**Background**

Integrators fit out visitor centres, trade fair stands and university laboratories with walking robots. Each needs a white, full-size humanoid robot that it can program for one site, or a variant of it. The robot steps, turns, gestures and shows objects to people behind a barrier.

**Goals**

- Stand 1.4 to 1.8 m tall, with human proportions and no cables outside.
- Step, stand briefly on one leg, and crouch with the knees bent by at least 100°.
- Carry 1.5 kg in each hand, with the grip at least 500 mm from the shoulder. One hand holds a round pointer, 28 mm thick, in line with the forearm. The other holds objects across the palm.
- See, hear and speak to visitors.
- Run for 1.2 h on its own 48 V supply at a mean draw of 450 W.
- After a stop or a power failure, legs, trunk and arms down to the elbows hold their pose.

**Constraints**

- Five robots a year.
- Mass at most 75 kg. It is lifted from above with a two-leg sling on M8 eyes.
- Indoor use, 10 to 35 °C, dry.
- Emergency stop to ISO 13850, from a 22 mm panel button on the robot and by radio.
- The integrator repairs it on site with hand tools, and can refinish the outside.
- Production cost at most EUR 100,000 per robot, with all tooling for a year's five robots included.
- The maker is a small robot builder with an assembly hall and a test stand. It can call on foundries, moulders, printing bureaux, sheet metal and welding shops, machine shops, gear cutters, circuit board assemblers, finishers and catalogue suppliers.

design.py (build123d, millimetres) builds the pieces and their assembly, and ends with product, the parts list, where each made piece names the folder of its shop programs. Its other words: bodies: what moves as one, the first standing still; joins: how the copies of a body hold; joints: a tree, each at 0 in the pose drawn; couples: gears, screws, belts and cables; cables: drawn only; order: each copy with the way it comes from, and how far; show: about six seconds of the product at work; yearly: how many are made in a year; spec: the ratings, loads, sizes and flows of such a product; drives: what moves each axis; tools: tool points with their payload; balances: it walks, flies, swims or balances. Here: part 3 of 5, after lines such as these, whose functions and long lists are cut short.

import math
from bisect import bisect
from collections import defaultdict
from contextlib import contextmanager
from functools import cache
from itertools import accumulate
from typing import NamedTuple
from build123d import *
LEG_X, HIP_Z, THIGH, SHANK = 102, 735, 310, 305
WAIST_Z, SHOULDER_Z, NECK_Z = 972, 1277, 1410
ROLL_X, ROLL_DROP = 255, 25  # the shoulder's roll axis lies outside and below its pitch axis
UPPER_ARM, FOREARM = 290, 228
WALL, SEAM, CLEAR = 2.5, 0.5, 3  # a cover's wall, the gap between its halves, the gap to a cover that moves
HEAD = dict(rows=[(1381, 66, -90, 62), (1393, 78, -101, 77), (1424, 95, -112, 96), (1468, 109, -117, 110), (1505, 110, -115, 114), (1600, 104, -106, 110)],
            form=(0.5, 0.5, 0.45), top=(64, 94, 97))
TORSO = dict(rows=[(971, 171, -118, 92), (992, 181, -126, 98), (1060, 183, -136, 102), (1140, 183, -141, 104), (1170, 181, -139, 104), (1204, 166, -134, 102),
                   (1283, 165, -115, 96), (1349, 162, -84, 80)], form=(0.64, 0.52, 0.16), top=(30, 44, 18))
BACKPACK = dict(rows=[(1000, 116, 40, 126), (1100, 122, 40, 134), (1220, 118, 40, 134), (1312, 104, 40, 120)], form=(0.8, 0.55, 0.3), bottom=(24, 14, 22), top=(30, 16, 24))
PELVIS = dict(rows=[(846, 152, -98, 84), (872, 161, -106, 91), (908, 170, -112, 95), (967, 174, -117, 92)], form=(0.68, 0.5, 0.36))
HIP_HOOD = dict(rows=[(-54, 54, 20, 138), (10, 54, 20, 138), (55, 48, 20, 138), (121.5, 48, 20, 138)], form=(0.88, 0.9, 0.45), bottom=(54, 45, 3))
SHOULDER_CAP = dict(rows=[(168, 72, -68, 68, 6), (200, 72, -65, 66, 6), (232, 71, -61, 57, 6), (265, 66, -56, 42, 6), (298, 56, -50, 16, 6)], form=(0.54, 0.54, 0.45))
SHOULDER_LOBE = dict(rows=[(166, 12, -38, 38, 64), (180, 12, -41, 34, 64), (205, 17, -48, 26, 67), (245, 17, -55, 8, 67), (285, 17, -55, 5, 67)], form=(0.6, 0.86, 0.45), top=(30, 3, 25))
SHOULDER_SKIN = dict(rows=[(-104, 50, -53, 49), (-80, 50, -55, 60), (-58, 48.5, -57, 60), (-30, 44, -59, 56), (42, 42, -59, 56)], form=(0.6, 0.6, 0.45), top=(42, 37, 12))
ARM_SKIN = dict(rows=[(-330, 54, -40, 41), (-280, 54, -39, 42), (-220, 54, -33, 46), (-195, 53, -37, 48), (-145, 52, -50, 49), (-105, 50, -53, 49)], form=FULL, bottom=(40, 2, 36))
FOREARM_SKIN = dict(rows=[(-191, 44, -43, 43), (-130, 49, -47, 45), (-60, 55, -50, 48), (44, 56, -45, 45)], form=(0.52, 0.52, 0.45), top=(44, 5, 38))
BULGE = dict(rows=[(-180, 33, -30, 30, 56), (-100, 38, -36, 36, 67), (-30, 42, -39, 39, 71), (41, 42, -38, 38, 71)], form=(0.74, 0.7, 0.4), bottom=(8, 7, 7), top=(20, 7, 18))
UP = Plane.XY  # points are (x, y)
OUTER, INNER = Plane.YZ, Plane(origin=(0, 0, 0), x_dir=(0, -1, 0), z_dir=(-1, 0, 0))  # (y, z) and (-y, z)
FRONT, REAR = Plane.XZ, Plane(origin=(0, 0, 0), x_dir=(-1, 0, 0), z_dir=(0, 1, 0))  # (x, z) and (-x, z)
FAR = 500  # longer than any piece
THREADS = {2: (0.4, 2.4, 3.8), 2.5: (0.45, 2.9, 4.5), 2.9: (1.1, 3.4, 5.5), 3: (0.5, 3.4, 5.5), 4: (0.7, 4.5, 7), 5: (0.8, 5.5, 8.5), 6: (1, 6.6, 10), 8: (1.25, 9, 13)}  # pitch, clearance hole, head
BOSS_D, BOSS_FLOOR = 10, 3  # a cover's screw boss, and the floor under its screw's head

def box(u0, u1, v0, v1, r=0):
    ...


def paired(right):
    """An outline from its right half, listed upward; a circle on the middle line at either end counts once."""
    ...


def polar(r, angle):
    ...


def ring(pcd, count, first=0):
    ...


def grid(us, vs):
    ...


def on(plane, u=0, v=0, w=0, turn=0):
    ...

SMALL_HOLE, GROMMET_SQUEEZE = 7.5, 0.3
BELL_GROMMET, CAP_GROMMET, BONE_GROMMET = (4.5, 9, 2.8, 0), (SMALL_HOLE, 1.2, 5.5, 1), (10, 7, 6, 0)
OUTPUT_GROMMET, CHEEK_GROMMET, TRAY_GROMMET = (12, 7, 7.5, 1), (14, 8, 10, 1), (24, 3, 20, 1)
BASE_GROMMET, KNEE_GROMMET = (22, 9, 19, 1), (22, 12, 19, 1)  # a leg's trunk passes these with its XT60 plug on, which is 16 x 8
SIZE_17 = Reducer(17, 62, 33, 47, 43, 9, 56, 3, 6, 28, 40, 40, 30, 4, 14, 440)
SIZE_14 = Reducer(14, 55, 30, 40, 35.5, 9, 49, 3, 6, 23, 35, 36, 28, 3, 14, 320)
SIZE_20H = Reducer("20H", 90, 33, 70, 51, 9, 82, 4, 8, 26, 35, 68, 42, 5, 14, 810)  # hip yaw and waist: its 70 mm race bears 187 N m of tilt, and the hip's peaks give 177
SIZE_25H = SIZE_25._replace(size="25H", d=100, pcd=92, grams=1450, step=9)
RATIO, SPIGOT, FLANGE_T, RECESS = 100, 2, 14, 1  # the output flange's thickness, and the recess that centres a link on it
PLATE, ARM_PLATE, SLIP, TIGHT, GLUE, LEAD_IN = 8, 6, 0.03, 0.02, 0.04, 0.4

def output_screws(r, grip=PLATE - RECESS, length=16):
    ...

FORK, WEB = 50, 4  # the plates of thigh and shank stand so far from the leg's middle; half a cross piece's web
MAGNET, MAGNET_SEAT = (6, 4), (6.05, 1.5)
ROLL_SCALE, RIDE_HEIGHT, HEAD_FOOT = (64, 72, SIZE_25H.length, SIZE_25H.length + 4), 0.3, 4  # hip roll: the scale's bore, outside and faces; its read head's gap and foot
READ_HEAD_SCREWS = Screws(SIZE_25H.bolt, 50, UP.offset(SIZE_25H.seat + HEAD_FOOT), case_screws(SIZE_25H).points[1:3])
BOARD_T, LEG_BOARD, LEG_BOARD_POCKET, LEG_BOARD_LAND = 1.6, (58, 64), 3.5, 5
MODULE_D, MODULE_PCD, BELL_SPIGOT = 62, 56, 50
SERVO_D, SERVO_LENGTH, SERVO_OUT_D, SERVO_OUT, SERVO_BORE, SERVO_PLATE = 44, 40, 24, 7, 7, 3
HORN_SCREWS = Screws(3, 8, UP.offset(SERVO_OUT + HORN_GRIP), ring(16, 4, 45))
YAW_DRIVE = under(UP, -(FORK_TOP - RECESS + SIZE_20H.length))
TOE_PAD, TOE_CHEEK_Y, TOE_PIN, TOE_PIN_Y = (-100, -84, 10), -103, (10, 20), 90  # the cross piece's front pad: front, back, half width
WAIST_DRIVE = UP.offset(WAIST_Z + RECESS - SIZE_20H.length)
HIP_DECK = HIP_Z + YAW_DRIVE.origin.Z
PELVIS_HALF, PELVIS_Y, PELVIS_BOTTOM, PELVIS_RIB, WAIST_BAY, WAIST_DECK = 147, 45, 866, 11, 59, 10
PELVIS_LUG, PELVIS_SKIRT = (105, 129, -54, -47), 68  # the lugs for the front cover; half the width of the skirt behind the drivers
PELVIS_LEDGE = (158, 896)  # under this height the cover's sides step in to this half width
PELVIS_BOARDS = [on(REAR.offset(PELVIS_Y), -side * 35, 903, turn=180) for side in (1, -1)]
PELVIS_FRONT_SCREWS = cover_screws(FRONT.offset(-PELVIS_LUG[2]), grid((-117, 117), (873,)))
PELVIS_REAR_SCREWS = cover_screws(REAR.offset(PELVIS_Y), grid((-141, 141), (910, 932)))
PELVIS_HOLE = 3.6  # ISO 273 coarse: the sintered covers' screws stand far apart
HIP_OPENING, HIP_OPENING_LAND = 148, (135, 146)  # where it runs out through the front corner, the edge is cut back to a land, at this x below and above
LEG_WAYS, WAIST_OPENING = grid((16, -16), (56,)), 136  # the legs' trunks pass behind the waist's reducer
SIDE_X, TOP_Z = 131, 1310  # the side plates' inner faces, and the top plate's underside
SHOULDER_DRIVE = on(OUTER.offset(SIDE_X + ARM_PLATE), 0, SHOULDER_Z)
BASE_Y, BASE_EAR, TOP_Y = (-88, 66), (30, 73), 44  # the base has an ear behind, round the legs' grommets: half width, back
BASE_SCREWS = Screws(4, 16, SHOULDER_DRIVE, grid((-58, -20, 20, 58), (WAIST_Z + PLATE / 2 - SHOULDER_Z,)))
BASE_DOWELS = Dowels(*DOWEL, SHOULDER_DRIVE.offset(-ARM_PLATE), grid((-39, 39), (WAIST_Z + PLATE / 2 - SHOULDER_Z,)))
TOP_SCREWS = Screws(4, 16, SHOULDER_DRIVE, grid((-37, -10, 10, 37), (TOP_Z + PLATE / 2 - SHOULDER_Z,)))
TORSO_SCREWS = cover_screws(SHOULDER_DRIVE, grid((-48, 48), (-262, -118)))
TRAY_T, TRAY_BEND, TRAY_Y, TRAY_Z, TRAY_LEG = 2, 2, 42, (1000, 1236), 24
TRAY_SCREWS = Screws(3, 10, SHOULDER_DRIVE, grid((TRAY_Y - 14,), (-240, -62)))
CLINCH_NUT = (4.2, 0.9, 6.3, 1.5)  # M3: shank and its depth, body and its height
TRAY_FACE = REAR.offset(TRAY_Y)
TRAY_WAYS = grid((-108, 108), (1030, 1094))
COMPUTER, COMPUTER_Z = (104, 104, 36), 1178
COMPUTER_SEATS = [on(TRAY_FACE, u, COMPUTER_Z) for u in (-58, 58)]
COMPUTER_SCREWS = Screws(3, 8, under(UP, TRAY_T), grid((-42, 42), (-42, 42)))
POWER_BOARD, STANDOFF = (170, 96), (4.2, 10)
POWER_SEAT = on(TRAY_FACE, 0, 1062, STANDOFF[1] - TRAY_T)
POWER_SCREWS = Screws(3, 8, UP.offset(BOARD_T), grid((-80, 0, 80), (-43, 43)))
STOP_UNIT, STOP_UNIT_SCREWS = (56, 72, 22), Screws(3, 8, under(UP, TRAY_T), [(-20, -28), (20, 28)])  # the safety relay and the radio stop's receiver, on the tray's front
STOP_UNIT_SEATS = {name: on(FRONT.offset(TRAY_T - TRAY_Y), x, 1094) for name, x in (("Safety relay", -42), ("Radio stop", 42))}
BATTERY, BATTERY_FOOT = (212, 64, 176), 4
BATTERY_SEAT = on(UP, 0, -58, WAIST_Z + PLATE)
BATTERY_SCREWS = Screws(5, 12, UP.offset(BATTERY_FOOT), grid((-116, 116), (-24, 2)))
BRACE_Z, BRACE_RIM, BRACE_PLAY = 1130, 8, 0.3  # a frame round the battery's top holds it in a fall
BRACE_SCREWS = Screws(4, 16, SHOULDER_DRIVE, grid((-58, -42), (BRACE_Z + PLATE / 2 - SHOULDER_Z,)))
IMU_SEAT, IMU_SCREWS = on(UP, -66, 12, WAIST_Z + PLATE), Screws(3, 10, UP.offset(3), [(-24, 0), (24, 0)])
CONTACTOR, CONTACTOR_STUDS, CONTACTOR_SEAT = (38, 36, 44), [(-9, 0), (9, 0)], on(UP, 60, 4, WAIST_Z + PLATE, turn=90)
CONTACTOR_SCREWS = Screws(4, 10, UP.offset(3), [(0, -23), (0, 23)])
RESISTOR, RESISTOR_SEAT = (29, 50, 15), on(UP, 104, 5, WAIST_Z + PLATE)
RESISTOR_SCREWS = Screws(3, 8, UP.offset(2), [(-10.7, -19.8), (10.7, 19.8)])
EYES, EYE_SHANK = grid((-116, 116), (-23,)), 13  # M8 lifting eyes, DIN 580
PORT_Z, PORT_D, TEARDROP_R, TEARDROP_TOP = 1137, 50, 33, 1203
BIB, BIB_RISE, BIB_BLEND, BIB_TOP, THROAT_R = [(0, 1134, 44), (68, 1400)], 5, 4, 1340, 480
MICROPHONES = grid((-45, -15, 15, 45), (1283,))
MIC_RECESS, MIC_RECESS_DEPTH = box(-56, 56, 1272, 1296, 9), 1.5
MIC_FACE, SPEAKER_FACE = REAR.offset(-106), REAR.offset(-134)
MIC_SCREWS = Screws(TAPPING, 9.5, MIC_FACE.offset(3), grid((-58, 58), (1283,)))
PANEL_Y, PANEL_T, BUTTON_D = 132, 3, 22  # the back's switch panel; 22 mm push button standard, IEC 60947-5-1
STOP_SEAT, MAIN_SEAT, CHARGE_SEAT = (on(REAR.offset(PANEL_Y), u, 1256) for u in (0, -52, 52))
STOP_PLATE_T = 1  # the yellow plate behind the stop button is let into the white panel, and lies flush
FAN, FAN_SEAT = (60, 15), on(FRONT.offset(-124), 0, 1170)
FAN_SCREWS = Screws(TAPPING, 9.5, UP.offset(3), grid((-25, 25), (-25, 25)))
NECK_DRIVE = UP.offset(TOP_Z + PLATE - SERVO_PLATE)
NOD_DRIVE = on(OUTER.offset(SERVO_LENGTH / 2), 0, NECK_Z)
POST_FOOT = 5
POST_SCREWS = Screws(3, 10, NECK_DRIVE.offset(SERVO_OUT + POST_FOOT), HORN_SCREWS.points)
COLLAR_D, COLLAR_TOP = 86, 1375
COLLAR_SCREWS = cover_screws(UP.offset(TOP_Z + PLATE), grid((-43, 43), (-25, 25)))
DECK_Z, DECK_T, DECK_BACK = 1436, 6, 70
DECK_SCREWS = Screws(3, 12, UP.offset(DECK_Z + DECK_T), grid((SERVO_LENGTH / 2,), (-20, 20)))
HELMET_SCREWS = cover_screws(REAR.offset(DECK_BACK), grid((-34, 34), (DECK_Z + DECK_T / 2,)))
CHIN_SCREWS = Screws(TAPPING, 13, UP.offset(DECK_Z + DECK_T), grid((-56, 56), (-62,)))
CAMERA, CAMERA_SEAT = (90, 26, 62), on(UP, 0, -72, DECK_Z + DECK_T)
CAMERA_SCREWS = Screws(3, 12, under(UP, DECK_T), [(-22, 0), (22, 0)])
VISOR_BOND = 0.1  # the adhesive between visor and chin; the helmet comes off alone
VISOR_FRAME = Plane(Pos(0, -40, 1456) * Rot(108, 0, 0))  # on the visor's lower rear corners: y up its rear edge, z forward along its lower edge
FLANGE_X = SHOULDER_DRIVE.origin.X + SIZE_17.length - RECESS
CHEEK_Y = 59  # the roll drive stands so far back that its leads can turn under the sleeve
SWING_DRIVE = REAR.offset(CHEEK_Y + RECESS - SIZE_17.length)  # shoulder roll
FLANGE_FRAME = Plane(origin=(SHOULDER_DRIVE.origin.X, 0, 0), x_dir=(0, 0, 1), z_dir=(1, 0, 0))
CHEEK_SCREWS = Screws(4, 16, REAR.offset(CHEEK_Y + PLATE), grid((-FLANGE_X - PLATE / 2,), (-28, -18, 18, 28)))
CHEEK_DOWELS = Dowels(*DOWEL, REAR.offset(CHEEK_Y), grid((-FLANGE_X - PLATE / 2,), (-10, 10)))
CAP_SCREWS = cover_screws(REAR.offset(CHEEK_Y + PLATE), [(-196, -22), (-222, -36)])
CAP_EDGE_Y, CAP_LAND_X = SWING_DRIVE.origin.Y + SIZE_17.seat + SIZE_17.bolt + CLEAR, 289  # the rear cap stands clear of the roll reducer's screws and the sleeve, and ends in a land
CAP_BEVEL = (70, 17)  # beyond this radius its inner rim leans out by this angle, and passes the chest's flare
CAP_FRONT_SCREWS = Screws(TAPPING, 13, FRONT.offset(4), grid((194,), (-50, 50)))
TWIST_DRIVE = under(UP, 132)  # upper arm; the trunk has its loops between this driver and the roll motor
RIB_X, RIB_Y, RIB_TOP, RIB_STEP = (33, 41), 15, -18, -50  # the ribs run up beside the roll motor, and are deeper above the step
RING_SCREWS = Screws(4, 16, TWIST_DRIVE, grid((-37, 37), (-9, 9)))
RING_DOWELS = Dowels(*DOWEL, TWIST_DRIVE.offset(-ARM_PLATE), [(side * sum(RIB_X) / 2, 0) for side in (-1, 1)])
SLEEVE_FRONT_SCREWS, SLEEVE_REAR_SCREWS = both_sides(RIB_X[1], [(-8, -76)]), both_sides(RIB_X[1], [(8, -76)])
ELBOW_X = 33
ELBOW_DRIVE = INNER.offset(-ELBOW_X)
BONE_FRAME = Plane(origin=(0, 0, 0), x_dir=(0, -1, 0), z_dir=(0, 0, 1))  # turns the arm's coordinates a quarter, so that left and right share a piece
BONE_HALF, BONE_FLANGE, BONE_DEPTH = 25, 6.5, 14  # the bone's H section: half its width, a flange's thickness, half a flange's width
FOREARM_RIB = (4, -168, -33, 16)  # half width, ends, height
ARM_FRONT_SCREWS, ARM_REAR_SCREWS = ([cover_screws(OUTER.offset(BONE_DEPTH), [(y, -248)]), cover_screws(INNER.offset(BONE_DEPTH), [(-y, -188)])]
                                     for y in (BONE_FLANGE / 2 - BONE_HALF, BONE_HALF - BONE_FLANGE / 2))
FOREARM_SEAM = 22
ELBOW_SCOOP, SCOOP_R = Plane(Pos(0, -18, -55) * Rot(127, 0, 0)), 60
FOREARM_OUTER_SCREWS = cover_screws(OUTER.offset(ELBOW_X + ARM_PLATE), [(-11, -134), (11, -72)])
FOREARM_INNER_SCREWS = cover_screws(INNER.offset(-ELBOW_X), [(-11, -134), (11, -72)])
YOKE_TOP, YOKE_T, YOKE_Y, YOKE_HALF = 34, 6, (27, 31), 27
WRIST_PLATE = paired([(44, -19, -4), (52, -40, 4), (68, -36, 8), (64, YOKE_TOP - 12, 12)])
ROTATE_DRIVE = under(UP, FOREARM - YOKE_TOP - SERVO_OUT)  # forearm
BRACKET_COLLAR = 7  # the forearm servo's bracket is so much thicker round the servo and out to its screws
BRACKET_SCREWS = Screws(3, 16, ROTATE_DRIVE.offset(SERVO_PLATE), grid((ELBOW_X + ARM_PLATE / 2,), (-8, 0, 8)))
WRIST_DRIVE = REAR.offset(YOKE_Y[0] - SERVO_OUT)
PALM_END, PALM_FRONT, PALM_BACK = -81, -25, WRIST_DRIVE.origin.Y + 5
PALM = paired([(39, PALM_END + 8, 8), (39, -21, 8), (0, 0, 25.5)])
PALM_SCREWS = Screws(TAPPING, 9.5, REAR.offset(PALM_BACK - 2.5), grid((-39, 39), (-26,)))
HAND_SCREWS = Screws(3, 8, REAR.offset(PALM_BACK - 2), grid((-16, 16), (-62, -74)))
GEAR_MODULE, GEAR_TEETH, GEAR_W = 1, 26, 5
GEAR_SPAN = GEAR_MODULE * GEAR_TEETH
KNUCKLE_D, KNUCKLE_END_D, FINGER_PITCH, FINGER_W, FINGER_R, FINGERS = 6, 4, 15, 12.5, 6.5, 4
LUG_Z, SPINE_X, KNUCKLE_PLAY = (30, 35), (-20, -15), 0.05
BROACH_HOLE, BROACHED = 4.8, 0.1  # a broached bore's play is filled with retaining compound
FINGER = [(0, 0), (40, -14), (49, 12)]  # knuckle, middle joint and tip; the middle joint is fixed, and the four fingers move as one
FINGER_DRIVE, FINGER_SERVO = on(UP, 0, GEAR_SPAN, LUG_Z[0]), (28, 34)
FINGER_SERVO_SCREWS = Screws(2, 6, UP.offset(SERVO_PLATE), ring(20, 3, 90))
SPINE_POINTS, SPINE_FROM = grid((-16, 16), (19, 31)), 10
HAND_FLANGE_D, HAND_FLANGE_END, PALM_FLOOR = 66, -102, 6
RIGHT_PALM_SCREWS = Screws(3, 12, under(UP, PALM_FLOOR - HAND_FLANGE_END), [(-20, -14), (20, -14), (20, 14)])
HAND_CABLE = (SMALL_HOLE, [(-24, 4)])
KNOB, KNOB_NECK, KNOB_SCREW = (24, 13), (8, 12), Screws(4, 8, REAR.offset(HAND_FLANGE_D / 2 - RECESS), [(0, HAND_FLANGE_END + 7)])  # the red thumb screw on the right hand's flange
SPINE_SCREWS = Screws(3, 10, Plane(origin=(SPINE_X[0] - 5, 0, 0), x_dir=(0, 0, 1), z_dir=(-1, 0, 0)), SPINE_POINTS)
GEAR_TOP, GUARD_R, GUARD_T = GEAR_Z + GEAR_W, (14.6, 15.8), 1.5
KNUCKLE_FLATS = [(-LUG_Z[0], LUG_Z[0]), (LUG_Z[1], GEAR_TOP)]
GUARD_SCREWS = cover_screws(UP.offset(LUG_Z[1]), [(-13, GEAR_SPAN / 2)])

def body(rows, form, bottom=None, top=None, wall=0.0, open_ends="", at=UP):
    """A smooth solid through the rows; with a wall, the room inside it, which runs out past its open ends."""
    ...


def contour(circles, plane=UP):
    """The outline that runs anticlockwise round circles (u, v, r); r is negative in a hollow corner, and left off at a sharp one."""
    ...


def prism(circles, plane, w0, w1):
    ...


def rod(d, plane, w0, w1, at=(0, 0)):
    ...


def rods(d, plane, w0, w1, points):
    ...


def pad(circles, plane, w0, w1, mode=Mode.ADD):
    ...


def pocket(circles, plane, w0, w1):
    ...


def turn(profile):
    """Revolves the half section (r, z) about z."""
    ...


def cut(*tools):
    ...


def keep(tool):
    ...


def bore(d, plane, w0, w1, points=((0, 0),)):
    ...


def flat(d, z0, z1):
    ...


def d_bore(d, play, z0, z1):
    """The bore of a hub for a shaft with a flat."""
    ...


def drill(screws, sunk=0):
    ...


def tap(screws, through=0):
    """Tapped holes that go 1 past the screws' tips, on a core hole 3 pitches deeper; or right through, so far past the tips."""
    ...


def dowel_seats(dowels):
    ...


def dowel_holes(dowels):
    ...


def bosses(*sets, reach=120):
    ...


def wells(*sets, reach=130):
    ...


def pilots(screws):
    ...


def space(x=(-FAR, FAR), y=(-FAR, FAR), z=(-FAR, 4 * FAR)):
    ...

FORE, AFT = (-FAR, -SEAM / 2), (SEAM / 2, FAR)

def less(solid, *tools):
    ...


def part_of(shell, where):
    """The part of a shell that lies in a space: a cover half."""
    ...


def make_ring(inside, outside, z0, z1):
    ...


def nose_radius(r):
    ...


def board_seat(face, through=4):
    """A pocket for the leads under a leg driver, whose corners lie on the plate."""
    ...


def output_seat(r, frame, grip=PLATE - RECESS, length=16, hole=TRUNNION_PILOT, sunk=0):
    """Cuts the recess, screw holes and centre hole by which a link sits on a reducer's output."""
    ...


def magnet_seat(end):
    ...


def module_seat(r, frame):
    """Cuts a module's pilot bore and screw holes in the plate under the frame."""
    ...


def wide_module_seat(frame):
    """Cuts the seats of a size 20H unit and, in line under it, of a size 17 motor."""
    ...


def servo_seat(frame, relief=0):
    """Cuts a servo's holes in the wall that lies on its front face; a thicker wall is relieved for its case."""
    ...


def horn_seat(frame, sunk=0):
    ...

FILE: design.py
# ================================================================ pelvis
@cache
def make_pelvis_frame():
    top, bay, (inner, outer, front, back) = WAIST_DRIVE.origin.Z, PELVIS_Y - PELVIS_RIB, PELVIS_LUG
    with BuildPart() as frame:
        pad(box(-PELVIS_HALF, PELVIS_HALF, -PELVIS_Y, PELVIS_Y), UP, HIP_DECK, top)
        pad(box(-PELVIS_HALF, PELVIS_HALF, front, -PELVIS_Y), UP, HIP_DECK, HIP_DECK + ARM_PLATE)
        pad(box(-PELVIS_SKIRT, PELVIS_SKIRT, bay, PELVIS_Y), UP, PELVIS_BOTTOM, HIP_DECK)
        pocket(box(-WAIST_BAY, WAIST_BAY, -bay, bay, 12), UP, HIP_DECK, top - WAIST_DECK)
        wide_module_seat(WAIST_DRIVE)
        for side in (-1, 1):
            pad(box(*sorted((side * inner, side * outer)), front, back), UP, PELVIS_BOTTOM, HIP_DECK)
            pocket(box(side * LEG_X - bay, side * LEG_X + bay, -bay, bay, 12), UP, HIP_DECK + ARM_PLATE, top)
            wide_module_seat(Plane(Pos(side * LEG_X, 0, HIP_Z) * YAW_DRIVE.location))
        bore(24, FRONT, 0, PELVIS_Y, grid((-LEG_X, -32, 0, 32, LEG_X), (912,)))
        for board in PELVIS_BOARDS:
            board_seat(board, through=0)
        tap(PELVIS_FRONT_SCREWS, through=3)
        tap(PELVIS_REAR_SCREWS)
    return frame.part


def pelvis_recesses(wall):
    """One in each front corner, for the cover's screw; its top runs back along the side as a ledge."""
    return [prism(box(*sorted((side * (x - wall), side * 200)), 800, PELVIS_LEDGE[1] + wall, r + wall), FRONT, front, FAR)
            for side in (-1, 1) for x, r, front in ((100, 10, 91 - wall), (PELVIS_LEDGE[0], 3, -FAR))]


@cache
def pelvis_shell():
    screws, swept = (PELVIS_FRONT_SCREWS, PELVIS_REAR_SCREWS), HIP_Z + HIP_HOOD["rows"][-1][0] + 2
    floor, (low, high) = PELVIS["rows"][0][0], HIP_OPENING_LAND
    land = [(low, floor - 1), (FAR, floor - 1), (FAR, swept), (high, swept), (low, floor)]
    with BuildPart() as shell:
        add(less(body(**PELVIS), pelvis_recesses(0)))
        cut(less(body(**PELVIS, wall=WALL), pelvis_recesses(WALL), bosses(*screws)))
        cut(space(y=(-20, FAR), z=(0, swept)), *rods(HIP_OPENING, UP, 0, swept, grid((-LEG_X, LEG_X), (0,))), rod(WAIST_OPENING, UP, WAIST_Z - 12, WAIST_Z), *wells(*screws))
        for face in (FRONT, REAR):
            pocket(land, face, -FAR, FAR)
        for s in screws:
            bore(PELVIS_HOLE, s.plane, -s.length, 0, s.points)
    return shell.part


@cache
def make_pelvis_cover(half):
    return part_of(pelvis_shell(), space(y=half))


# ================================================================ torso
def side_screws(screws):
    """The same screws in both side plates."""
    return [screws, screws.at(Rot(0, 0, 180))._replace(points=[(-u, v) for u, v in screws.points])]


@cache
def make_torso_base():
    with BuildPart() as base:
        pad(paired([*grid((SIDE_X,), BASE_Y), (2 * BASE_EAR[0], BASE_Y[1]), BASE_EAR]), UP, WAIST_Z, WAIST_Z + PLATE)
        output_seat(SIZE_20H, WAIST_DRIVE)
        bore(BASE_GROMMET[0], UP, WAIST_Z, WAIST_Z + PLATE, LEG_WAYS)
        for side in (-1, 1):
            pocket(box(*sorted((side * 34, side * 104)), -76, -32, 10), UP, WAIST_Z, WAIST_Z + PLATE)
            pocket(box(*sorted((side * 34, side * 110)), 32, 56, 10), UP, WAIST_Z, WAIST_Z + PLATE)
        for screws in side_screws(BASE_SCREWS):
            tap(screws)
        for dowels in side_screws(BASE_DOWELS):
            dowel_seats(dowels)
        tap(BATTERY_SCREWS.at(BATTERY_SEAT.location), through=1)
        for screws, seat in ((IMU_SCREWS, IMU_SEAT), (CONTACTOR_SCREWS, CONTACTOR_SEAT), (RESISTOR_SCREWS, RESISTOR_SEAT)):
            tap(screws.at(seat.location), through=3)
    return base.part


@cache
def make_torso_side():
    """In the frame of the shoulder's drive."""
    low, high, here = WAIST_Z - SHOULDER_Z, TOP_Z + PLATE - SHOULDER_Z, SHOULDER_DRIVE.location.inverse()
    with BuildPart() as side:
        pad(paired([(62, low + 4, 4), (56, -110, 10), (40, high - 4, 4)]), UP, -ARM_PLATE, 0)
        module_seat(SIZE_17, UP)
        for v0, v1 in ((-284, -254), (-226, -138), (-124, -76)):
            pocket(box(-34, 34, v0, v1, 12), UP, -ARM_PLATE, 0)
        for screws in (BASE_SCREWS, TOP_SCREWS, *(s._replace(points=[(way * u, v) for u, v in s.points for way in (-1, 1)]) for s in (TRAY_SCREWS, BRACE_SCREWS))):
            drill(screws.at(here))
        dowel_holes(BASE_DOWELS.at(here))
        tap(TORSO_SCREWS.at(here), through=2)
    return side.part


@cache
def make_torso_top():
    with BuildPart() as top:
        pad(box(-SIDE_X, SIDE_X, -TOP_Y, TOP_Y), UP, TOP_Z, TOP_Z + PLATE)
        servo_seat(NECK_DRIVE, PLATE - SERVO_PLATE)
        for side in (-1, 1):
            pocket(box(*sorted((side * 58, side * 100)), -30, 30, 10), UP, TOP_Z, TOP_Z + PLATE)
        bore(8, UP, TOP_Z, TOP_Z + PLATE, EYES)
        for screws in side_screws(TOP_SCREWS):
            tap(screws)
        tap(COLLAR_SCREWS, through=4)
    return top.part


TRAY_HOLES = [*((THREADS[3][1], seat, COMPUTER_SCREWS.points) for seat in COMPUTER_SEATS), *((60, seat, [(0, 0)]) for seat in COMPUTER_SEATS),
              *((THREADS[3][1], STOP_UNIT_SCREWS.at(seat.location).plane, STOP_UNIT_SCREWS.points) for seat in STOP_UNIT_SEATS.values()),
              (STANDOFF[0], on(POWER_SEAT, w=TRAY_T - STANDOFF[1]), POWER_SCREWS.points), (TRAY_GROMMET[0], TRAY_FACE, TRAY_WAYS)]


@cache
def make_tray():
    half, reach = SIDE_X, TRAY_Y - TRAY_LEG
    outside = [(half, reach), (half - TRAY_BEND - TRAY_T, TRAY_Y - TRAY_BEND - TRAY_T, TRAY_BEND + TRAY_T)]
    inside = [(TRAY_BEND + TRAY_T - half, outside[1][1], -TRAY_BEND), (outside[1][0], outside[1][1], -TRAY_BEND), (half - TRAY_T, reach)]
    with BuildPart() as tray:
        pad(paired(outside) + [(TRAY_T - half, reach)] + inside, UP, *TRAY_Z)
        for d, seat, points in TRAY_HOLES:
            bore(d, seat, -TRAY_T, 0, points)
        for screws in side_screws(TRAY_SCREWS):
            bore(CLINCH_NUT[0], screws.plane, -screws.length, 0, screws.points)
    return tray.part


@cache
def make_clinch_nut():
    shank, depth, d, height = CLINCH_NUT
    with BuildPart() as nut:
        turn([(1.5, -depth), (shank / 2, -depth), (shank / 2, 0), (d / 2, 0), (d / 2, height), (1.5, height)])
    return nut.part


@cache
def make_battery():
    width, depth, height = BATTERY
    with BuildPart() as pack:
        pad(box(-width / 2, width / 2, -depth / 2, depth / 2, 6), UP, 0, height)
        pad(box(-width / 2 - 18, width / 2 + 18, -depth / 2, 10, 4), UP, 0, BATTERY_FOOT)
        drill(BATTERY_SCREWS)
    return pack.part


@cache
def make_battery_brace():
    half, depth, y = BATTERY[0] / 2 + BRACE_PLAY, BATTERY[1] / 2 + BRACE_PLAY, BATTERY_SEAT.origin.Y
    with BuildPart() as brace:
        pad(box(-SIDE_X, SIDE_X, y - depth - BRACE_RIM, y + depth + BRACE_RIM, 12), UP, BRACE_Z, BRACE_Z + PLATE)
        pocket(box(-half, half, y - depth, y + depth, 6 + BRACE_PLAY), UP, BRACE_Z, BRACE_Z + PLATE)
        for screws in side_screws(BRACE_SCREWS):
            tap(screws)
    return brace.part


@cache
def make_contactor():
    width, depth, height = CONTACTOR
    with BuildPart() as contactor:
        pad(box(-width / 2, width / 2, -depth / 2, depth / 2, 4), UP, 0, height)
        pad([(*p, 4.5) for p in CONTACTOR_SCREWS.points], UP, 0, CONTACTOR_SCREWS.plane.origin.Z)
        add(rods(6, UP, height, height + 8, CONTACTOR_STUDS))
        drill(CONTACTOR_SCREWS)
    return contactor.part


@cache
def make_brake_resistor():
    width, length, height = RESISTOR
    with BuildPart() as resistor:
        pad(box(-width / 2, width / 2, -length / 2, length / 2, 1), UP, 0, RESISTOR_SCREWS.plane.origin.Z)
        pad(paired([(7, 0), (4, height - 3, 3)]), FRONT, -length / 2, length / 2)
        drill(RESISTOR_SCREWS)
    return resistor.part


@cache
def make_computer():
    width, height, depth = COMPUTER
    with BuildPart() as computer:
        pad(box(-width / 2, width / 2, -height / 2, height / 2, 6), UP, 0, depth)
        cut(*(space((u - 2, u + 2), z=(depth - 8, depth)) for u in range(-40, 41, 8)))
        tap(COMPUTER_SCREWS, through=1)
    return computer.part


@cache
def make_stop_unit():
    width, height, depth = STOP_UNIT
    with BuildPart() as unit:
        pad(box(-width / 2, width / 2, -height / 2, height / 2, 3), UP, 0, depth)
        tap(STOP_UNIT_SCREWS, through=1)
    return unit.part

@cache
def make_power_board():
    with BuildPart() as board:
        pad(box(-POWER_BOARD[0] / 2, POWER_BOARD[0] / 2, -POWER_BOARD[1] / 2, POWER_BOARD[1] / 2, 3), UP, 0, BOARD_T)
        bore(3.2, UP, 0, BOARD_T, POWER_SCREWS.points)
    return board.part


@cache
def make_inertial_unit():
    with BuildPart() as unit:
        pad(box(-18, 18, -12, 12, 2), UP, 0, 18)
        pad(box(-29, 29, -12, 12, 4), UP, 0, 3)
        drill(IMU_SCREWS)
    return unit.part


@cache
def make_lifting_eye():
    with BuildPart() as eye:
        turn([(0, -EYE_SHANK), (4, -EYE_SHANK), (4, 0), (10, 0), (10, 4), (7, 7), (0, 7)])
        add(Solid.make_torus(14, 4, on(OUTER, 0, 19)))
    return eye.part


def chest_dents(wall):
    """The pockets of the lifting eyes, and the shallow throat that the chin dips into."""
    throat = rod(2 * (THROAT_R + wall), Plane(Pos(0, -20, TORSO["rows"][-1][0]) * Rot(95, 0, 0)), -20, 80, (0, THROAT_R))
    return [throat, *(prism([(x, -FAR, 21 + wall), (x, y, 21 + wall)], UP, TOP_Z + PLATE + 0.5 + WALL - wall, 4 * FAR) for x, y in EYES)]


def teardrop():
    return paired([(0, PORT_Z, TEARDROP_R), (20, PORT_Z + 46, -10), (3, TEARDROP_TOP - 6, 6)])


def torso_openings():
    floor = paired([(SIDE_X + 12, BASE_Y[0] - 2), (SIDE_X + 12, BASE_Y[1] + 2), (2 * BASE_EAR[0], BASE_Y[1] + 2), (BASE_EAR[0], BASE_EAR[1] + 2)])
    return [prism(floor, UP, 0, WAIST_Z + 4), rod(COLLAR_D + 2, UP, TOP_Z, NECK_Z),
            rod(SIZE_17.d + 6, OUTER, -FAR, FAR, (0, SHOULDER_Z)), *wells(*side_screws(TORSO_SCREWS))]


def chest_bib():
    """The raised shield on the chest. Its edges are rounded, and so are those of the teardrop round the port."""
    with BuildPart() as bib:
        add(body(**TORSO, wall=-BIB_RISE, open_ends="top"))
        keep(less(prism(paired(BIB), FRONT, 72, FAR), prism(teardrop(), FRONT, 0, FAR), space(z=(BIB_TOP, 4 * FAR))))
        front = bib.faces().filter_by(GeomType.BSPLINE)[0]
        fillet(front.edges().filter_by_position(Axis.Z, 0, BIB_TOP - 1), BIB_BLEND)
    return bib.part


@cache
def chest_shell():
    mounts = [rod(SPEAKER_D + 4, SPEAKER_FACE, -30, 0, (0, PORT_Z)), *rods(8, MIC_FACE, -30, 0, MIC_SCREWS.points)]
    with BuildPart() as shell:
        add(body(**TORSO))
        add(chest_bib())
        cut(less(prism(MIC_RECESS, FRONT, 72, FAR), body(**TORSO, wall=MIC_RECESS_DEPTH - BIB_RISE, open_ends="top")))
        cut(*chest_dents(0))
        cut(less(body(**TORSO, wall=WALL), chest_dents(WALL), bosses(*side_screws(TORSO_SCREWS)) + mounts))
        keep(space(y=FORE))
        cut(*torso_openings(), *(prism([(x, y, 11), (x, 20, 11)], UP, TOP_Z, NECK_Z) for x, y in EYES), *rods(5, FRONT, 0, FAR, MICROPHONES), rod(PORT_D, FRONT, 0, FAR, (0, PORT_Z)), *pilots(MIC_SCREWS))
    return shell.part


ON_DIAGONAL = Rot(0, 0, 45)  # chest and back are wider than the printer's bed, and are drawn as they stand on its diagonal


def on_diagonal(shell):
    with BuildPart() as cover:
        add(shell.transform_shape(Matrix(ON_DIAGONAL.wrapped.Transformation())))
    return cover.part


@cache
def make_chest_cover():
    return on_diagonal(chest_shell())


def stop_plate(play=0.0):
    return box(-36 - play, 36 + play, 1238 - play, 1274 + play, 6 + play)


@cache
def make_stop_plate():
    with BuildPart() as plate:
        pad(stop_plate(), REAR, PANEL_Y - STOP_PLATE_T, PANEL_Y)
        bore(BUTTON_D + 0.4, STOP_SEAT, -STOP_PLATE_T, 0)
    return plate.part


@cache
def make_back_cover():
    panel = box(-78, 78, 1234, 1278, 12)
    mounts = [prism(panel, REAR, PANEL_Y - PANEL_T, FAR), *rods(8, FAN_SEAT, -20, 0, FAN_SCREWS.points)]
    vents = [prism([(-half, z, 2), (half, z, 2)], REAR, 110, FAR) for half, zs in ((18, range(1146, 1195, 8)), (62, range(1040, 1081, 8))) for z in zs]
    with BuildPart() as shell:
        add(body(**TORSO))
        add(body(**BACKPACK))
        pad(panel, REAR, 110, PANEL_Y)
        pocket(box(-75, 75, 1237, 1275, 9), REAR, PANEL_Y, FAR)
        cut(less(body(**TORSO, wall=WALL), bosses(*side_screws(TORSO_SCREWS))))
        cut(less(body(**BACKPACK, wall=WALL), mounts))
        pocket(box(-75, 75, 1237, 1275, 9), REAR, 105, PANEL_Y - PANEL_T)
        pocket(stop_plate(0.2), REAR, PANEL_Y - STOP_PLATE_T, PANEL_Y)
        keep(space(y=AFT))
        cut(*torso_openings(), *vents, *pilots(FAN_SCREWS.at(FAN_SEAT.location)), *(rod(BUTTON_D + 0.4, seat, -10, 1) for seat in (STOP_SEAT, MAIN_SEAT, CHARGE_SEAT)))
    return on_diagonal(shell.part)


SPEAKER_D, GRILLE_FLANGE = 57, 1.5


@cache
def make_speaker():
    with BuildPart() as speaker:
        turn([(0, 5), (PORT_D / 2 - 1, 0), (SPEAKER_D / 2, 0), (SPEAKER_D / 2, 3), (16, 11), (16, 20), (0, 20)])
    return speaker.part


@cache
def make_port_grille():
    rim = PORT_D / 2 - SEAM
    with BuildPart() as grille:
        turn([(0, -8), (12, -7.7), (rim, -6.5), (rim, 0), (SPEAKER_D / 2, 0), (SPEAKER_D / 2, GRILLE_FLANGE), (rim - 2, GRILLE_FLANGE), (rim - 2, -4.5), (0, -6)])
        bore(2, UP, -9, 0, [(0, 0), *ring(12, 6), *ring(24, 12), *ring(36, 18)])
    return grille.part


@cache
def make_microphones():
    with BuildPart() as bar:
        pad(box(-64, 64, 1276, 1290, 2), MIC_FACE, 0, 3)
        add(rods(6, MIC_FACE, -4, 0, MICROPHONES))
        drill(MIC_SCREWS)
    return bar.part


@cache
def make_panel_part(head_d, head_h, depth):
    """A 22 mm button, key switch or socket: its collar bears on z = 0."""
    with BuildPart() as part:
        turn([(0, -depth), (BUTTON_D / 2 - 1, -depth), (BUTTON_D / 2 - 1, -12), (BUTTON_D / 2, -12), (BUTTON_D / 2, 0), (14, 0), (14, 4), (8, 4), (8, head_h - 8),
              (head_d / 2, head_h - 8), (head_d / 2, head_h - 3), (head_d / 2 - 5, head_h), (0, head_h)])
    return part.part


@cache
def make_panel_nut():
    with BuildPart() as nut:
        pad([polar(15.5, 60 * k) for k in range(6)], UP, -PANEL_T - 4, -PANEL_T)
        bore(BUTTON_D, UP, -10, 0)
    return nut.part


@cache
def make_fan():
    size, depth = FAN
    with BuildPart() as fan:
        pad(box(-size / 2, size / 2, -size / 2, size / 2, 4), UP, 0, 3)
        add(rod(size, UP, 0, depth))
        for a in range(0, 360, 72):
            pocket([(*polar(20, a), 7.5), (*polar(20, a + 18), 7.5)], UP, 0, depth)
        drill(FAN_SCREWS)
    return fan.part


# ================================================================ neck and head
@cache
def make_collar():
    foot = TOP_Z + PLATE
    with BuildPart() as collar:
        pad(box(-50, 50, -32, 32, 8), UP, foot, foot + BOSS_FLOOR)
        turn([(0, foot), (COLLAR_D / 2, foot), (COLLAR_D / 2, COLLAR_TOP - 4), (COLLAR_D / 2 - 1.5, COLLAR_TOP), (0, COLLAR_TOP)])
        bore(COLLAR_D - 2 * WALL, UP, foot, COLLAR_TOP)
        drill(COLLAR_SCREWS)
    return collar.part


@cache
def make_neck_post():
    foot, x = NECK_DRIVE.origin.Z + SERVO_OUT, NOD_DRIVE.origin.X + SERVO_OUT
    with BuildPart() as post:
        pad([(-15, foot), (15, foot), (0, NECK_Z, 15)], OUTER, x, x + 6)
        pad(box(-15, 15, foot, foot + POST_FOOT), OUTER, -14, x)
        bore(SMALL_HOLE, UP, foot, foot + POST_FOOT)
        drill(POST_SCREWS)
        horn_seat(NOD_DRIVE, 4)
    return post.part


@cache
def make_head_bracket():
    with BuildPart() as bracket:
        pad([(0, NECK_Z, 25), (25, DECK_Z), (-25, DECK_Z)], OUTER, NOD_DRIVE.origin.X - 3, NOD_DRIVE.origin.X + SERVO_PLATE)
        servo_seat(NOD_DRIVE, 3)
        tap(DECK_SCREWS)
    return bracket.part


@cache
def make_head_deck():
    with BuildPart() as deck:
        pad(paired([(42, -80, 8), (57, -62, 8), (36, DECK_BACK - 6, 6)]), UP, DECK_Z, DECK_Z + DECK_T)
        pocket(box(-34, 8, -48, 48, 12), UP, DECK_Z, DECK_Z + DECK_T)
        for screws in (DECK_SCREWS, CHIN_SCREWS, CAMERA_SCREWS.at(CAMERA_SEAT.location)):
            drill(screws)
        tap(HELMET_SCREWS)
    return deck.part


@cache
def make_camera():
    width, depth, height = CAMERA
    with BuildPart() as camera:
        pad(box(-width / 2, width / 2, height - 28, height, 10), FRONT, -depth / 2, depth / 2)
        pad(box(-30, 30, 0, height - 20), FRONT, -8, 8)
        add(rods(16, FRONT, 0, depth / 2 + 6, grid((-30, 30), (height - 14,))))
        tap(CAMERA_SCREWS, through=1)
    return camera.part


def beyond(plane, u=(-FAR, FAR), v=(-FAR, FAR), w=(-FAR, FAR)):
    return prism(box(*u, *v), plane, *w)


@cache
def head_shell():
    posts = [prism([(u, v, 5), (2.2 * u, 1.6 * v, 3)], UP, DECK_Z - 14, DECK_Z) for u, v in CHIN_SCREWS.points]
    with BuildPart() as shell:
        add(body(**HEAD))
        cut(less(body(**HEAD, wall=WALL), bosses(HELMET_SCREWS) + posts))
        cut(prism(box(-50, 50, -76, 90, 40), UP, 0, 1390), prism([(-26, 1375), (26, 1375), (0, 1352, 39)], FRONT, 60, FAR), *wells(HELMET_SCREWS), *pilots(CHIN_SCREWS))
    return shell.part


@cache
def make_helmet():
    with BuildPart() as helmet:
        add(head_shell())
        cut(beyond(VISOR_FRAME, v=(-SEAM, FAR), w=(-SEAM, FAR)), beyond(VISOR_FRAME, v=(-FAR, 0)) & space(y=(-FAR, VISOR_FRAME.origin.Y)))
    return helmet.part


@cache
def make_chin():
    return part_of(head_shell(), beyond(VISOR_FRAME, v=(-FAR, -VISOR_BOND)) & space(y=(-FAR, VISOR_FRAME.origin.Y - SEAM)))


@cache
def make_visor():
    """In its own frame, as it lies on the forming tool."""
    here = Plane(VISOR_FRAME.location.inverse())
    with BuildPart() as visor:
        add(body(**HEAD, at=here))
        cut(body(**HEAD, wall=WALL, at=here))
        keep(space(y=(0, FAR), z=(0, FAR)))
    return visor.part


# ================================================================ shoulder: origin on its pitch axis, in the robot's middle
ROLL_AXIS = Pos(ROLL_X, 0, -ROLL_DROP)


@cache
def make_shoulder_flange():
    """In the frame of the shoulder's drive, with x upward."""
    with BuildPart() as flange:
        pad(paired([(34, -CHEEK_Y), (28, -16, 6), (0, 0, 25)]), UP, SIZE_17.length - RECESS, SIZE_17.length - RECESS + PLATE)
        output_seat(SIZE_17, UP)
        tap(CHEEK_SCREWS.at(FLANGE_FRAME.location.inverse()))
        dowel_seats(CHEEK_DOWELS.at(FLANGE_FRAME.location.inverse()))
    return flange.part


CHEEK_CABLE = (203, 4)


@cache
def make_shoulder_cheek():
    with BuildPart() as cheek:
        pad([(FLANGE_X + 2, -32, 2), (ROLL_X, -ROLL_DROP, 24), (FLANGE_X + 6, 28, 6)], FRONT, -CHEEK_Y - PLATE, -CHEEK_Y)
        output_seat(SIZE_17, Plane(ROLL_AXIS * SWING_DRIVE.location))
        bore(CHEEK_GROMMET[0], FRONT, -FAR, 0, [CHEEK_CABLE])
        drill(CHEEK_SCREWS)
        dowel_holes(CHEEK_DOWELS)
        tap(CAP_SCREWS, through=4)
    return cheek.part


@cache
def cap_shell():
    ball = [(ROLL_X - 53, -120), (FAR, -120), (FAR, 40), (ROLL_X + 36, 22), (ROLL_X, -ROLL_DROP, 45.5), (ROLL_X - 53, -62)]
    posts = rods(BOSS_D, FRONT, -FAR, FAR, CAP_FRONT_SCREWS.points)
    with BuildPart() as shell:
        add(body(**SHOULDER_CAP, at=OUTER))
        add(body(**SHOULDER_LOBE, at=OUTER))
        cut(less(body(**SHOULDER_CAP, wall=WALL, open_ends="bottom top", at=OUTER), bosses(CAP_SCREWS) + posts))
        cut(less(body(**SHOULDER_LOBE, wall=WALL, open_ends="bottom", at=OUTER), bosses(CAP_SCREWS)))
        cut(prism(ball, FRONT, -CAP_EDGE_Y, FAR), space(x=(-FAR, SHOULDER_CAP["rows"][0][0] + 0.5)), *wells(CAP_SCREWS))
    return shell.part


@cache
def make_cap_front():
    with BuildPart() as cap:
        add(cap_shell())
        keep(space(y=(-FAR, 0)))
        cut(*wells(CAP_FRONT_SCREWS))
    return cap.part


@cache
def make_cap_rear():
    rim, (radius, angle) = SHOULDER_CAP["rows"][0][0] + SEAM, CAP_BEVEL
    up, out = polar(radius / 2, angle)
    with BuildPart() as cap:
        add(cap_shell())
        keep(space(y=(0, FAR)))
        revolve(contour([(rim - out, radius - up), (rim + out, radius + up), (rim - out, radius + up)], FRONT), Axis.X, mode=Mode.SUBTRACT)
        cut(space(x=(CAP_LAND_X, FAR), y=(CHEEK_Y, FAR)))
        cut(*pilots(CAP_FRONT_SCREWS), *wells(output_screws(SIZE_17).at(ROLL_AXIS * SWING_DRIVE.location)))
    return cap.part


# ================================================================ upper arm: origin on the shoulder's roll axis
@cache
def make_shoulder_bracket():
    (inside, outside), foot = RIB_X, TWIST_DRIVE.origin.Z + ARM_PLATE
    with BuildPart() as bracket:
        pad(paired([(outside, foot), (outside - 6, -42, 6), (0, 0, 33)]), SWING_DRIVE, -SWING_DRIVE.origin.Y - RIB_Y, 0)
        pocket(box(-FAR, FAR, RIB_TOP, FAR), SWING_DRIVE, -FAR, -ARM_PLATE)
        pocket(box(-inside, inside, -FAR, FAR), SWING_DRIVE, -FAR, -ARM_PLATE)
        pocket(box(-inside, inside, 2 * foot, -36, 8), SWING_DRIVE, -ARM_PLATE, 0)
        pocket(box(-FAR, FAR, -FAR, RIB_STEP), SWING_DRIVE, RIB_Y - SWING_DRIVE.origin.Y, 0)
        module_seat(SIZE_17, SWING_DRIVE)
        tap(RING_SCREWS)
        dowel_seats(RING_DOWELS)
        for screws in SLEEVE_FRONT_SCREWS + SLEEVE_REAR_SCREWS:
            tap(screws, through=4)
    return bracket.part


@cache
def make_arm_ring():
    ear = RIB_X[1] - 3.5
    with BuildPart() as plate:
        pad([(0, 0, 33), (ear, -11, 4), (ear, 11, 4), (0, 0, 33), (-ear, 11, 4), (-ear, -11, 4)], TWIST_DRIVE, -ARM_PLATE, 0)
        module_seat(SIZE_14, TWIST_DRIVE)
        drill(RING_SCREWS)
        dowel_holes(RING_DOWELS)
    return plate.part


@cache
def sleeve_shell():
    screws = SLEEVE_FRONT_SCREWS + SLEEVE_REAR_SCREWS
    with BuildPart() as shell:
        add(body(**SHOULDER_SKIN))
        cut(less(body(**SHOULDER_SKIN, wall=WALL, open_ends="bottom"), bosses(*screws)))
        cut(rod(SIZE_17.d + 3, REAR, 30, FAR), *wells(*screws))
    return shell.part


@cache
def make_shoulder_sleeve(half):
    return part_of(sleeve_shell(), space(y=half))


@cache
def make_arm_bone():
    """Drawn a quarter turn round from the arm: its web lies along x."""
    here, top = BONE_FRAME.location.inverse(), TWIST_DRIVE.origin.Z - SIZE_14.length + RECESS
    elbow, end = Plane(here * Pos(0, 0, -UPPER_ARM) * ELBOW_DRIVE.location), SIZE_14.d / 2 + 1.5 - UPPER_ARM
    with BuildPart() as bone:
        pad(box(-BONE_HALF, BONE_HALF, end, top), FRONT, -BONE_DEPTH, BONE_DEPTH)
        pocket(box(BONE_FLANGE - BONE_HALF, BONE_HALF - BONE_FLANGE, -UPPER_ARM, top - PLATE, 3.2), FRONT, -BONE_DEPTH, BONE_DEPTH)
        pad(paired([(0, -UPPER_ARM, BONE_HALF), (BONE_HALF, top)]), FRONT, -WEB, WEB)
        pad(box(-BONE_HALF, BONE_HALF, -20, 20), UP, top - PLATE, top)
        pocket(box(-10, 10, top - PLATE - 28, top - PLATE - 4, 6), FRONT, -WEB, WEB)
        output_seat(SIZE_14, Plane(here * TWIST_DRIVE.location), hole=0)
        bore(BONE_GROMMET[0], UP, top - PLATE - 8, top)
        output_seat(SIZE_14, elbow, hole=BONE_GROMMET[0])
        for screws in ARM_FRONT_SCREWS + ARM_REAR_SCREWS:
            tap(screws.at(here))
            tap(screws.at(Rot(0, 0, 180) * here))
    return bone.part


def elbow_shoulders(wall):
    """The room that the forearm's cheeks sweep beside the upper arm's tongue."""
    z = -UPPER_ARM
    return [prism([(-100, z - 100), (100, z - 100), (100, z + 36 + wall), (36, z + 38 + wall), (12, z + 51 + wall), (-60, z + 94 + wall)], OUTER, x0, x1)
            for x0, x1 in ((ELBOW_X - 2 - wall, 100), (-100, 2 + wall - ELBOW_X))]


@cache
def arm_shell():
    screws = ARM_FRONT_SCREWS + ARM_REAR_SCREWS
    with BuildPart() as shell:
        add(less(body(**ARM_SKIN), elbow_shoulders(0)))
        cut(less(body(**ARM_SKIN, wall=WALL, open_ends="top"), elbow_shoulders(WALL), bosses(*screws)))
        cut(rod(SIZE_14.d + 4, OUTER, -ELBOW_X, ELBOW_X, (0, -UPPER_ARM)), *wells(*screws))
    return shell.part


@cache
def make_arm_sleeve(half):
    return part_of(arm_shell(), space(y=half))


# ================================================================ forearm: origin on the elbow's axis
@cache
def make_forearm_plate():
    """In the frame of the elbow's drive."""
    here, end = ELBOW_DRIVE.location.inverse(), ROTATE_DRIVE.origin.Z + BRACKET_COLLAR
    half, low, high, height = FOREARM_RIB
    with BuildPart() as plate:
        pad(paired([(12, end), (9, -134, 8), (26, -44, -8), (0, 0, MODULE_D / 2)]), UP, -ARM_PLATE, 0)
        module_seat(SIZE_14, UP)
        pad(box(-half, half, low, high, 3), UP, -ARM_PLATE - height, -ARM_PLATE)
        tap(BRACKET_SCREWS.at(here))
        for screws in (FOREARM_OUTER_SCREWS, FOREARM_INNER_SCREWS):
            tap(screws.at(here), through=2)
    return plate.part


@cache
def make_servo_bracket():
    """Drawn a quarter turn round from the arm, like the bone."""
    here = BONE_FRAME.location.inverse()
    frame, lug = Plane(here * ROTATE_DRIVE.location), [(ELBOW_X + 3, -8, 4), (ELBOW_X + 3, 8, 4)]
    with BuildPart() as bracket:
        pad([(0, 0, 36), *lug], frame, 0, SERVO_PLATE)
        pad([(0, 0, SERVO_D / 2 + 4), *lug], frame, -BRACKET_COLLAR, 0)
        servo_seat(frame, BRACKET_COLLAR)
        drill(BRACKET_SCREWS.at(here))
    return bracket.part


def elbow_notch(wall):
    return prism([(-100, -94 - wall), (0, -47 - wall), (100, -44 - wall), (100, 100), (-100, 100)], OUTER, -ELBOW_X + 0.5 * bool(wall), ELBOW_X - 0.5)


def elbow_scoop(wall):
    """The round hollow in which the notch runs out at the front."""
    return rod(2 * (SCOOP_R + wall), ELBOW_SCOOP, -12, 70, (0, SCOOP_R)) & space((1 - ELBOW_X, ELBOW_X - 1), (-FAR, -8))


@cache
def forearm_shell():
    screws = (FOREARM_OUTER_SCREWS, FOREARM_INNER_SCREWS)
    with BuildPart() as shell:
        add(body(**FOREARM_SKIN))
        add(body(**BULGE))
        cut(less(body(**FOREARM_SKIN, wall=WALL, open_ends="bottom"), elbow_notch(WALL), elbow_scoop(WALL), bosses(*screws)))
        cut(less(body(**BULGE, wall=WALL), elbow_notch(WALL), bosses(*screws)))
        cut(prism([(-100, -94), (0, -47), (100, -44), (100, 100), (-100, 100)], OUTER, -ELBOW_X, ELBOW_X), *wells(*screws))
        cut(elbow_scoop(0))
    return shell.part


def inner_reach():
    """The posts and the floor of the elbow's notch reach across the seam, and belong to the inner cover."""
    return [*rods(BOSS_D + 1, FOREARM_INNER_SCREWS.plane, -BOSS_FLOOR, ELBOW_X, FOREARM_INNER_SCREWS.points), space((0, ELBOW_X), (-30, 30), (-70, -40))]


@cache
def make_forearm_outer():
    return part_of(forearm_shell(), less(space(x=(FOREARM_SEAM + SEAM, FAR)), inner_reach()))


@cache
def make_forearm_inner():
    return part_of(forearm_shell(), space(x=(-FAR, FOREARM_SEAM)).fuse(*inner_reach()))


# ================================================================ wrist and hands: origin on the wrist's axis
YOKE_HORN = Plane(Pos(0, 0, FOREARM) * ROTATE_DRIVE.location)


@cache
def make_wrist_yoke():
    inside, outside = YOKE_Y
    with BuildPart() as yoke:
        pad(paired([(0, 0, 14), (YOKE_HALF - 6, 14, 6), (YOKE_HALF, YOKE_TOP)]), FRONT, -outside, outside)
        pocket(box(-FAR, FAR, -inside, inside), UP, -FAR, YOKE_TOP - YOKE_T)
        horn_seat(YOKE_HORN, 4)
        horn_seat(WRIST_DRIVE, 2)
    return yoke.part


@cache
def make_wrist_cover(screwed):
    """The white horseshoe on each cheek of the yoke; the rear one has holes for the screws' heads."""
    with BuildPart() as plate:
        pad(WRIST_PLATE, FRONT, YOKE_Y[1], YOKE_Y[1] + 4)
        chamfer(plate.faces().sort_by(Axis.Y)[0].edges(), 1.5)
        bore(52, FRONT, 0, FAR, [(0, YOKE_TOP + 3)])
        if screwed:
            bore(THREADS[HORN_SCREWS.d][2] + 1, FRONT, 0, FAR, HORN_SCREWS.points)
    return plate.part


@cache
def make_palm_plate():
    with BuildPart() as plate:
        pad(PALM, REAR, WRIST_DRIVE.origin.Y, PALM_BACK)
        servo_seat(WRIST_DRIVE)
        bore(SERVO_D + 1, WRIST_DRIVE, SERVO_PLATE, FAR)
        drill(PALM_SCREWS, sunk=4)
        drill(HAND_SCREWS, sunk=4)
    return plate.part


@cache
def make_palm_cover():
    back = WRIST_DRIVE.origin.Y
    room = paired([(40.5, PALM_END - 10, 4), (39, -21, 5.5), (0, 0, 23)])
    with BuildPart() as palm:
        pad(PALM, REAR, PALM_FRONT, back)
        fillet(palm.faces().sort_by(Axis.Y)[0].edges(), 2.5)
        cut(less(prism(room, REAR, PALM_FRONT + WALL, back), rods(8, REAR, -FAR, FAR, PALM_SCREWS.points)))
        pocket(box(-19, 19, PALM_FRONT + WALL, 4), UP, 0, FAR)
        cut(*pilots(PALM_SCREWS))
    return palm.part


@cache
def make_finger_bracket():
    (lug_in, lug_out), (back, spine) = LUG_Z, SPINE_X
    outline = [(back, SPINE_FROM), (0, 0, 7), (0, GEAR_SPAN, 15), (back, GEAR_SPAN + 15)]
    with BuildPart() as bracket:
        pad(outline, UP, -lug_out, lug_out)
        pocket(box(spine, FAR, -FAR, FAR), UP, -lug_in, lug_in)
        bore(KNUCKLE_D + KNUCKLE_PLAY, UP, -lug_out, lug_out)
        bore(9, FINGER_DRIVE, 0, SERVO_PLATE)
        bore(25, FINGER_DRIVE, SERVO_PLATE, FAR)
        drill(FINGER_SERVO_SCREWS.at(FINGER_DRIVE.location))
        tap(SPINE_SCREWS, through=1)
        tap(GUARD_SCREWS, through=1)
    return bracket.part


@cache
def make_finger(blank=False):
    """The blank has a round hole for the broach."""
    knuckle, middle, tip = FINGER
    with BuildPart() as finger:
        pad([(*knuckle, FINGER_R), (*middle, FINGER_R), (*tip, 5), (middle[0] - 7.5, middle[1] + 13.5, -4)], UP, -FINGER_W / 2, FINGER_W / 2)
        add(rod(2 * FINGER_R - 2, UP, 0.02 - FINGER_PITCH / 2, FINGER_PITCH / 2 - 0.02))
        if blank:
            bore(BROACH_HOLE, UP, -FINGER_PITCH, FINGER_PITCH)
        else:
            d_bore(KNUCKLE_D, BROACHED, -FINGER_PITCH, FINGER_PITCH)
    return finger.part


GEAR_BACKLASH = 0.1


@cache
def make_finger_gear():
    pitch, pressure = GEAR_SPAN / 2, math.radians(20)
    base, involute = pitch * math.cos(pressure), lambda a: math.tan(a) - a
    half = lambda r: math.degrees((math.pi * GEAR_MODULE / 2 - GEAR_BACKLASH) / (2 * pitch) + involute(pressure) - involute(math.acos(min(1, base / r))))
    radii = [pitch + GEAR_MODULE * k for k in (-1.25, -0.75, -0.4, 0, 0.5, 1)]
    flanks = [(r, -half(r)) for r in radii] + [(r, half(r)) for r in radii[::-1]]
    with BuildPart() as gear:
        pad([polar(r, a + 360 * k / GEAR_TEETH) for k in range(GEAR_TEETH) for r, a in flanks], UP, 0, GEAR_W)
        d_bore(KNUCKLE_D, BROACHED, 0, GEAR_W)
    return gear.part


@cache
def make_finger_servo():
    with BuildPart() as case:
        add(rod(FINGER_SERVO[0], UP, -FINGER_SERVO[1], 0))
        bore(KNUCKLE_D + 0.1, UP, -8, 0)
        tap(FINGER_SERVO_SCREWS, through=1)
    return case.part


@cache
def make_finger_servo_shaft():
    with BuildPart() as shaft:
        add(rod(KNUCKLE_D, UP, -7.9, GEAR_TOP - LUG_Z[0]))
        flat(KNUCKLE_D, LUG_Z[1] - LUG_Z[0], GEAR_TOP)
    return shaft.part


def knuckle_profile():
    """The thin journal passes through the fingers' D bores."""
    r, end, (inside, outside) = KNUCKLE_D / 2, KNUCKLE_END_D / 2, LUG_Z
    return [(0, -outside), (end - LEAD_IN, -outside), (end, LEAD_IN - outside), (end, 0.5 - inside), (r, 0.5 - inside), (r, GEAR_TOP), (0, GEAR_TOP)]


@cache
def make_knuckle_shaft():
    with BuildPart() as shaft:
        turn(knuckle_profile())
        for z0, z1 in KNUCKLE_FLATS:
            flat(KNUCKLE_D, z0, z1)
    return shaft.part


def make_knuckle_bush():
    return make_ring(KNUCKLE_END_D + KNUCKLE_PLAY, KNUCKLE_D, -LUG_Z[1], -LUG_Z[0])


@cache
def make_gear_guard():
    """A hood over the two finger gears; its ear lies against the outside of the finger bracket's lug."""
    (inside, outside), foot, axes = GUARD_R, LUG_Z[1], [(0, 0), (0, GEAR_SPAN)]
    with BuildPart() as guard:
        add(rods(2 * outside, UP, foot, GEAR_TOP + SEAM + GUARD_T, axes))
        pad(box(SPINE_X[0] + 0.3, 0, SPINE_FROM - 2, GEAR_SPAN - 2, 2), UP, foot, foot + BOSS_FLOOR)
        bore(2 * inside, UP, foot, GEAR_TOP + SEAM, axes)
        drill(GUARD_SCREWS)
        bore(6, GUARD_SCREWS.plane, 0, GEAR_W + SEAM, GUARD_SCREWS.points)
    return guard.part


def pin_profile(d, length):
    return [(0, 0), (0.4 * d, 0), (d / 2, d / 10), (d / 2, length - d / 10), (0.4 * d, length), (0, length)]


@cache
def make_pin(d, length):
    with BuildPart() as pin:
        turn(pin_profile(d, length))
    return pin.part


@cache
def make_toe_pin():
    with BuildPart() as pin:
        turn(pin_profile(*TOE_PIN))
        magnet_seat(TOE_PIN[1])
    return pin.part


@cache
def make_magnet():
    with BuildPart() as magnet:
        add(rod(MAGNET[0], UP, 0, MAGNET[1]))
    return magnet.part


@cache
def make_read_head():
    """Its foot lies under two of the reducer's screws and against the reducer's nose, which sets its gap."""
    r, face = SIZE_25H, ROLL_SCALE[1] / 2 + RIDE_HEIGHT
    with BuildPart() as head:
        pad(paired([(*READ_HEAD_SCREWS.points[0], 4.3), (6, r.d / 2 - 2, 2)]), UP, r.seat, r.seat + HEAD_FOOT)
        pad(box(-6, 6, face, r.d / 2), UP, r.seat + HEAD_FOOT, ROLL_SCALE[3])
        bore(2 * nose_radius(r), UP, r.seat, r.length - 1)
        drill(READ_HEAD_SCREWS)
    return head.part

@cache
def make_hand_flange():
    back = WRIST_DRIVE.origin.Y
    with BuildPart() as flange:
        add(rod(HAND_FLANGE_D, UP, HAND_FLANGE_END, PALM_END - 0.5))
        pad(box(-22, 22, back - 6, back), UP, PALM_END - 0.5, -56)
        bore(HAND_CABLE[0], UP, HAND_FLANGE_END, PALM_END, HAND_CABLE[1])
        tap(HAND_SCREWS, through=2)
        tap(RIGHT_PALM_SCREWS)
        split(bisect_by=KNOB_SCREW.plane, keep=Keep.BOTTOM)
        tap(KNOB_SCREW)
    return flange.part


def make_hand_knob():
    (d, height), (neck_d, neck), r, length = KNOB, KNOB_NECK, KNOB_SCREW.d / 2, KNOB_SCREW.length
    with BuildPart() as knob:
        turn([(0, -length), (r, -length), (r, 0), (neck_d / 2, 0), (neck_d / 2, neck), (d / 2, neck), (d / 2, neck + height), (0, neck + height)])
        fillet(knob.edges().filter_by(GeomType.CIRCLE).group_by(SortBy.RADIUS)[-1], height / 3)
    return knob.part
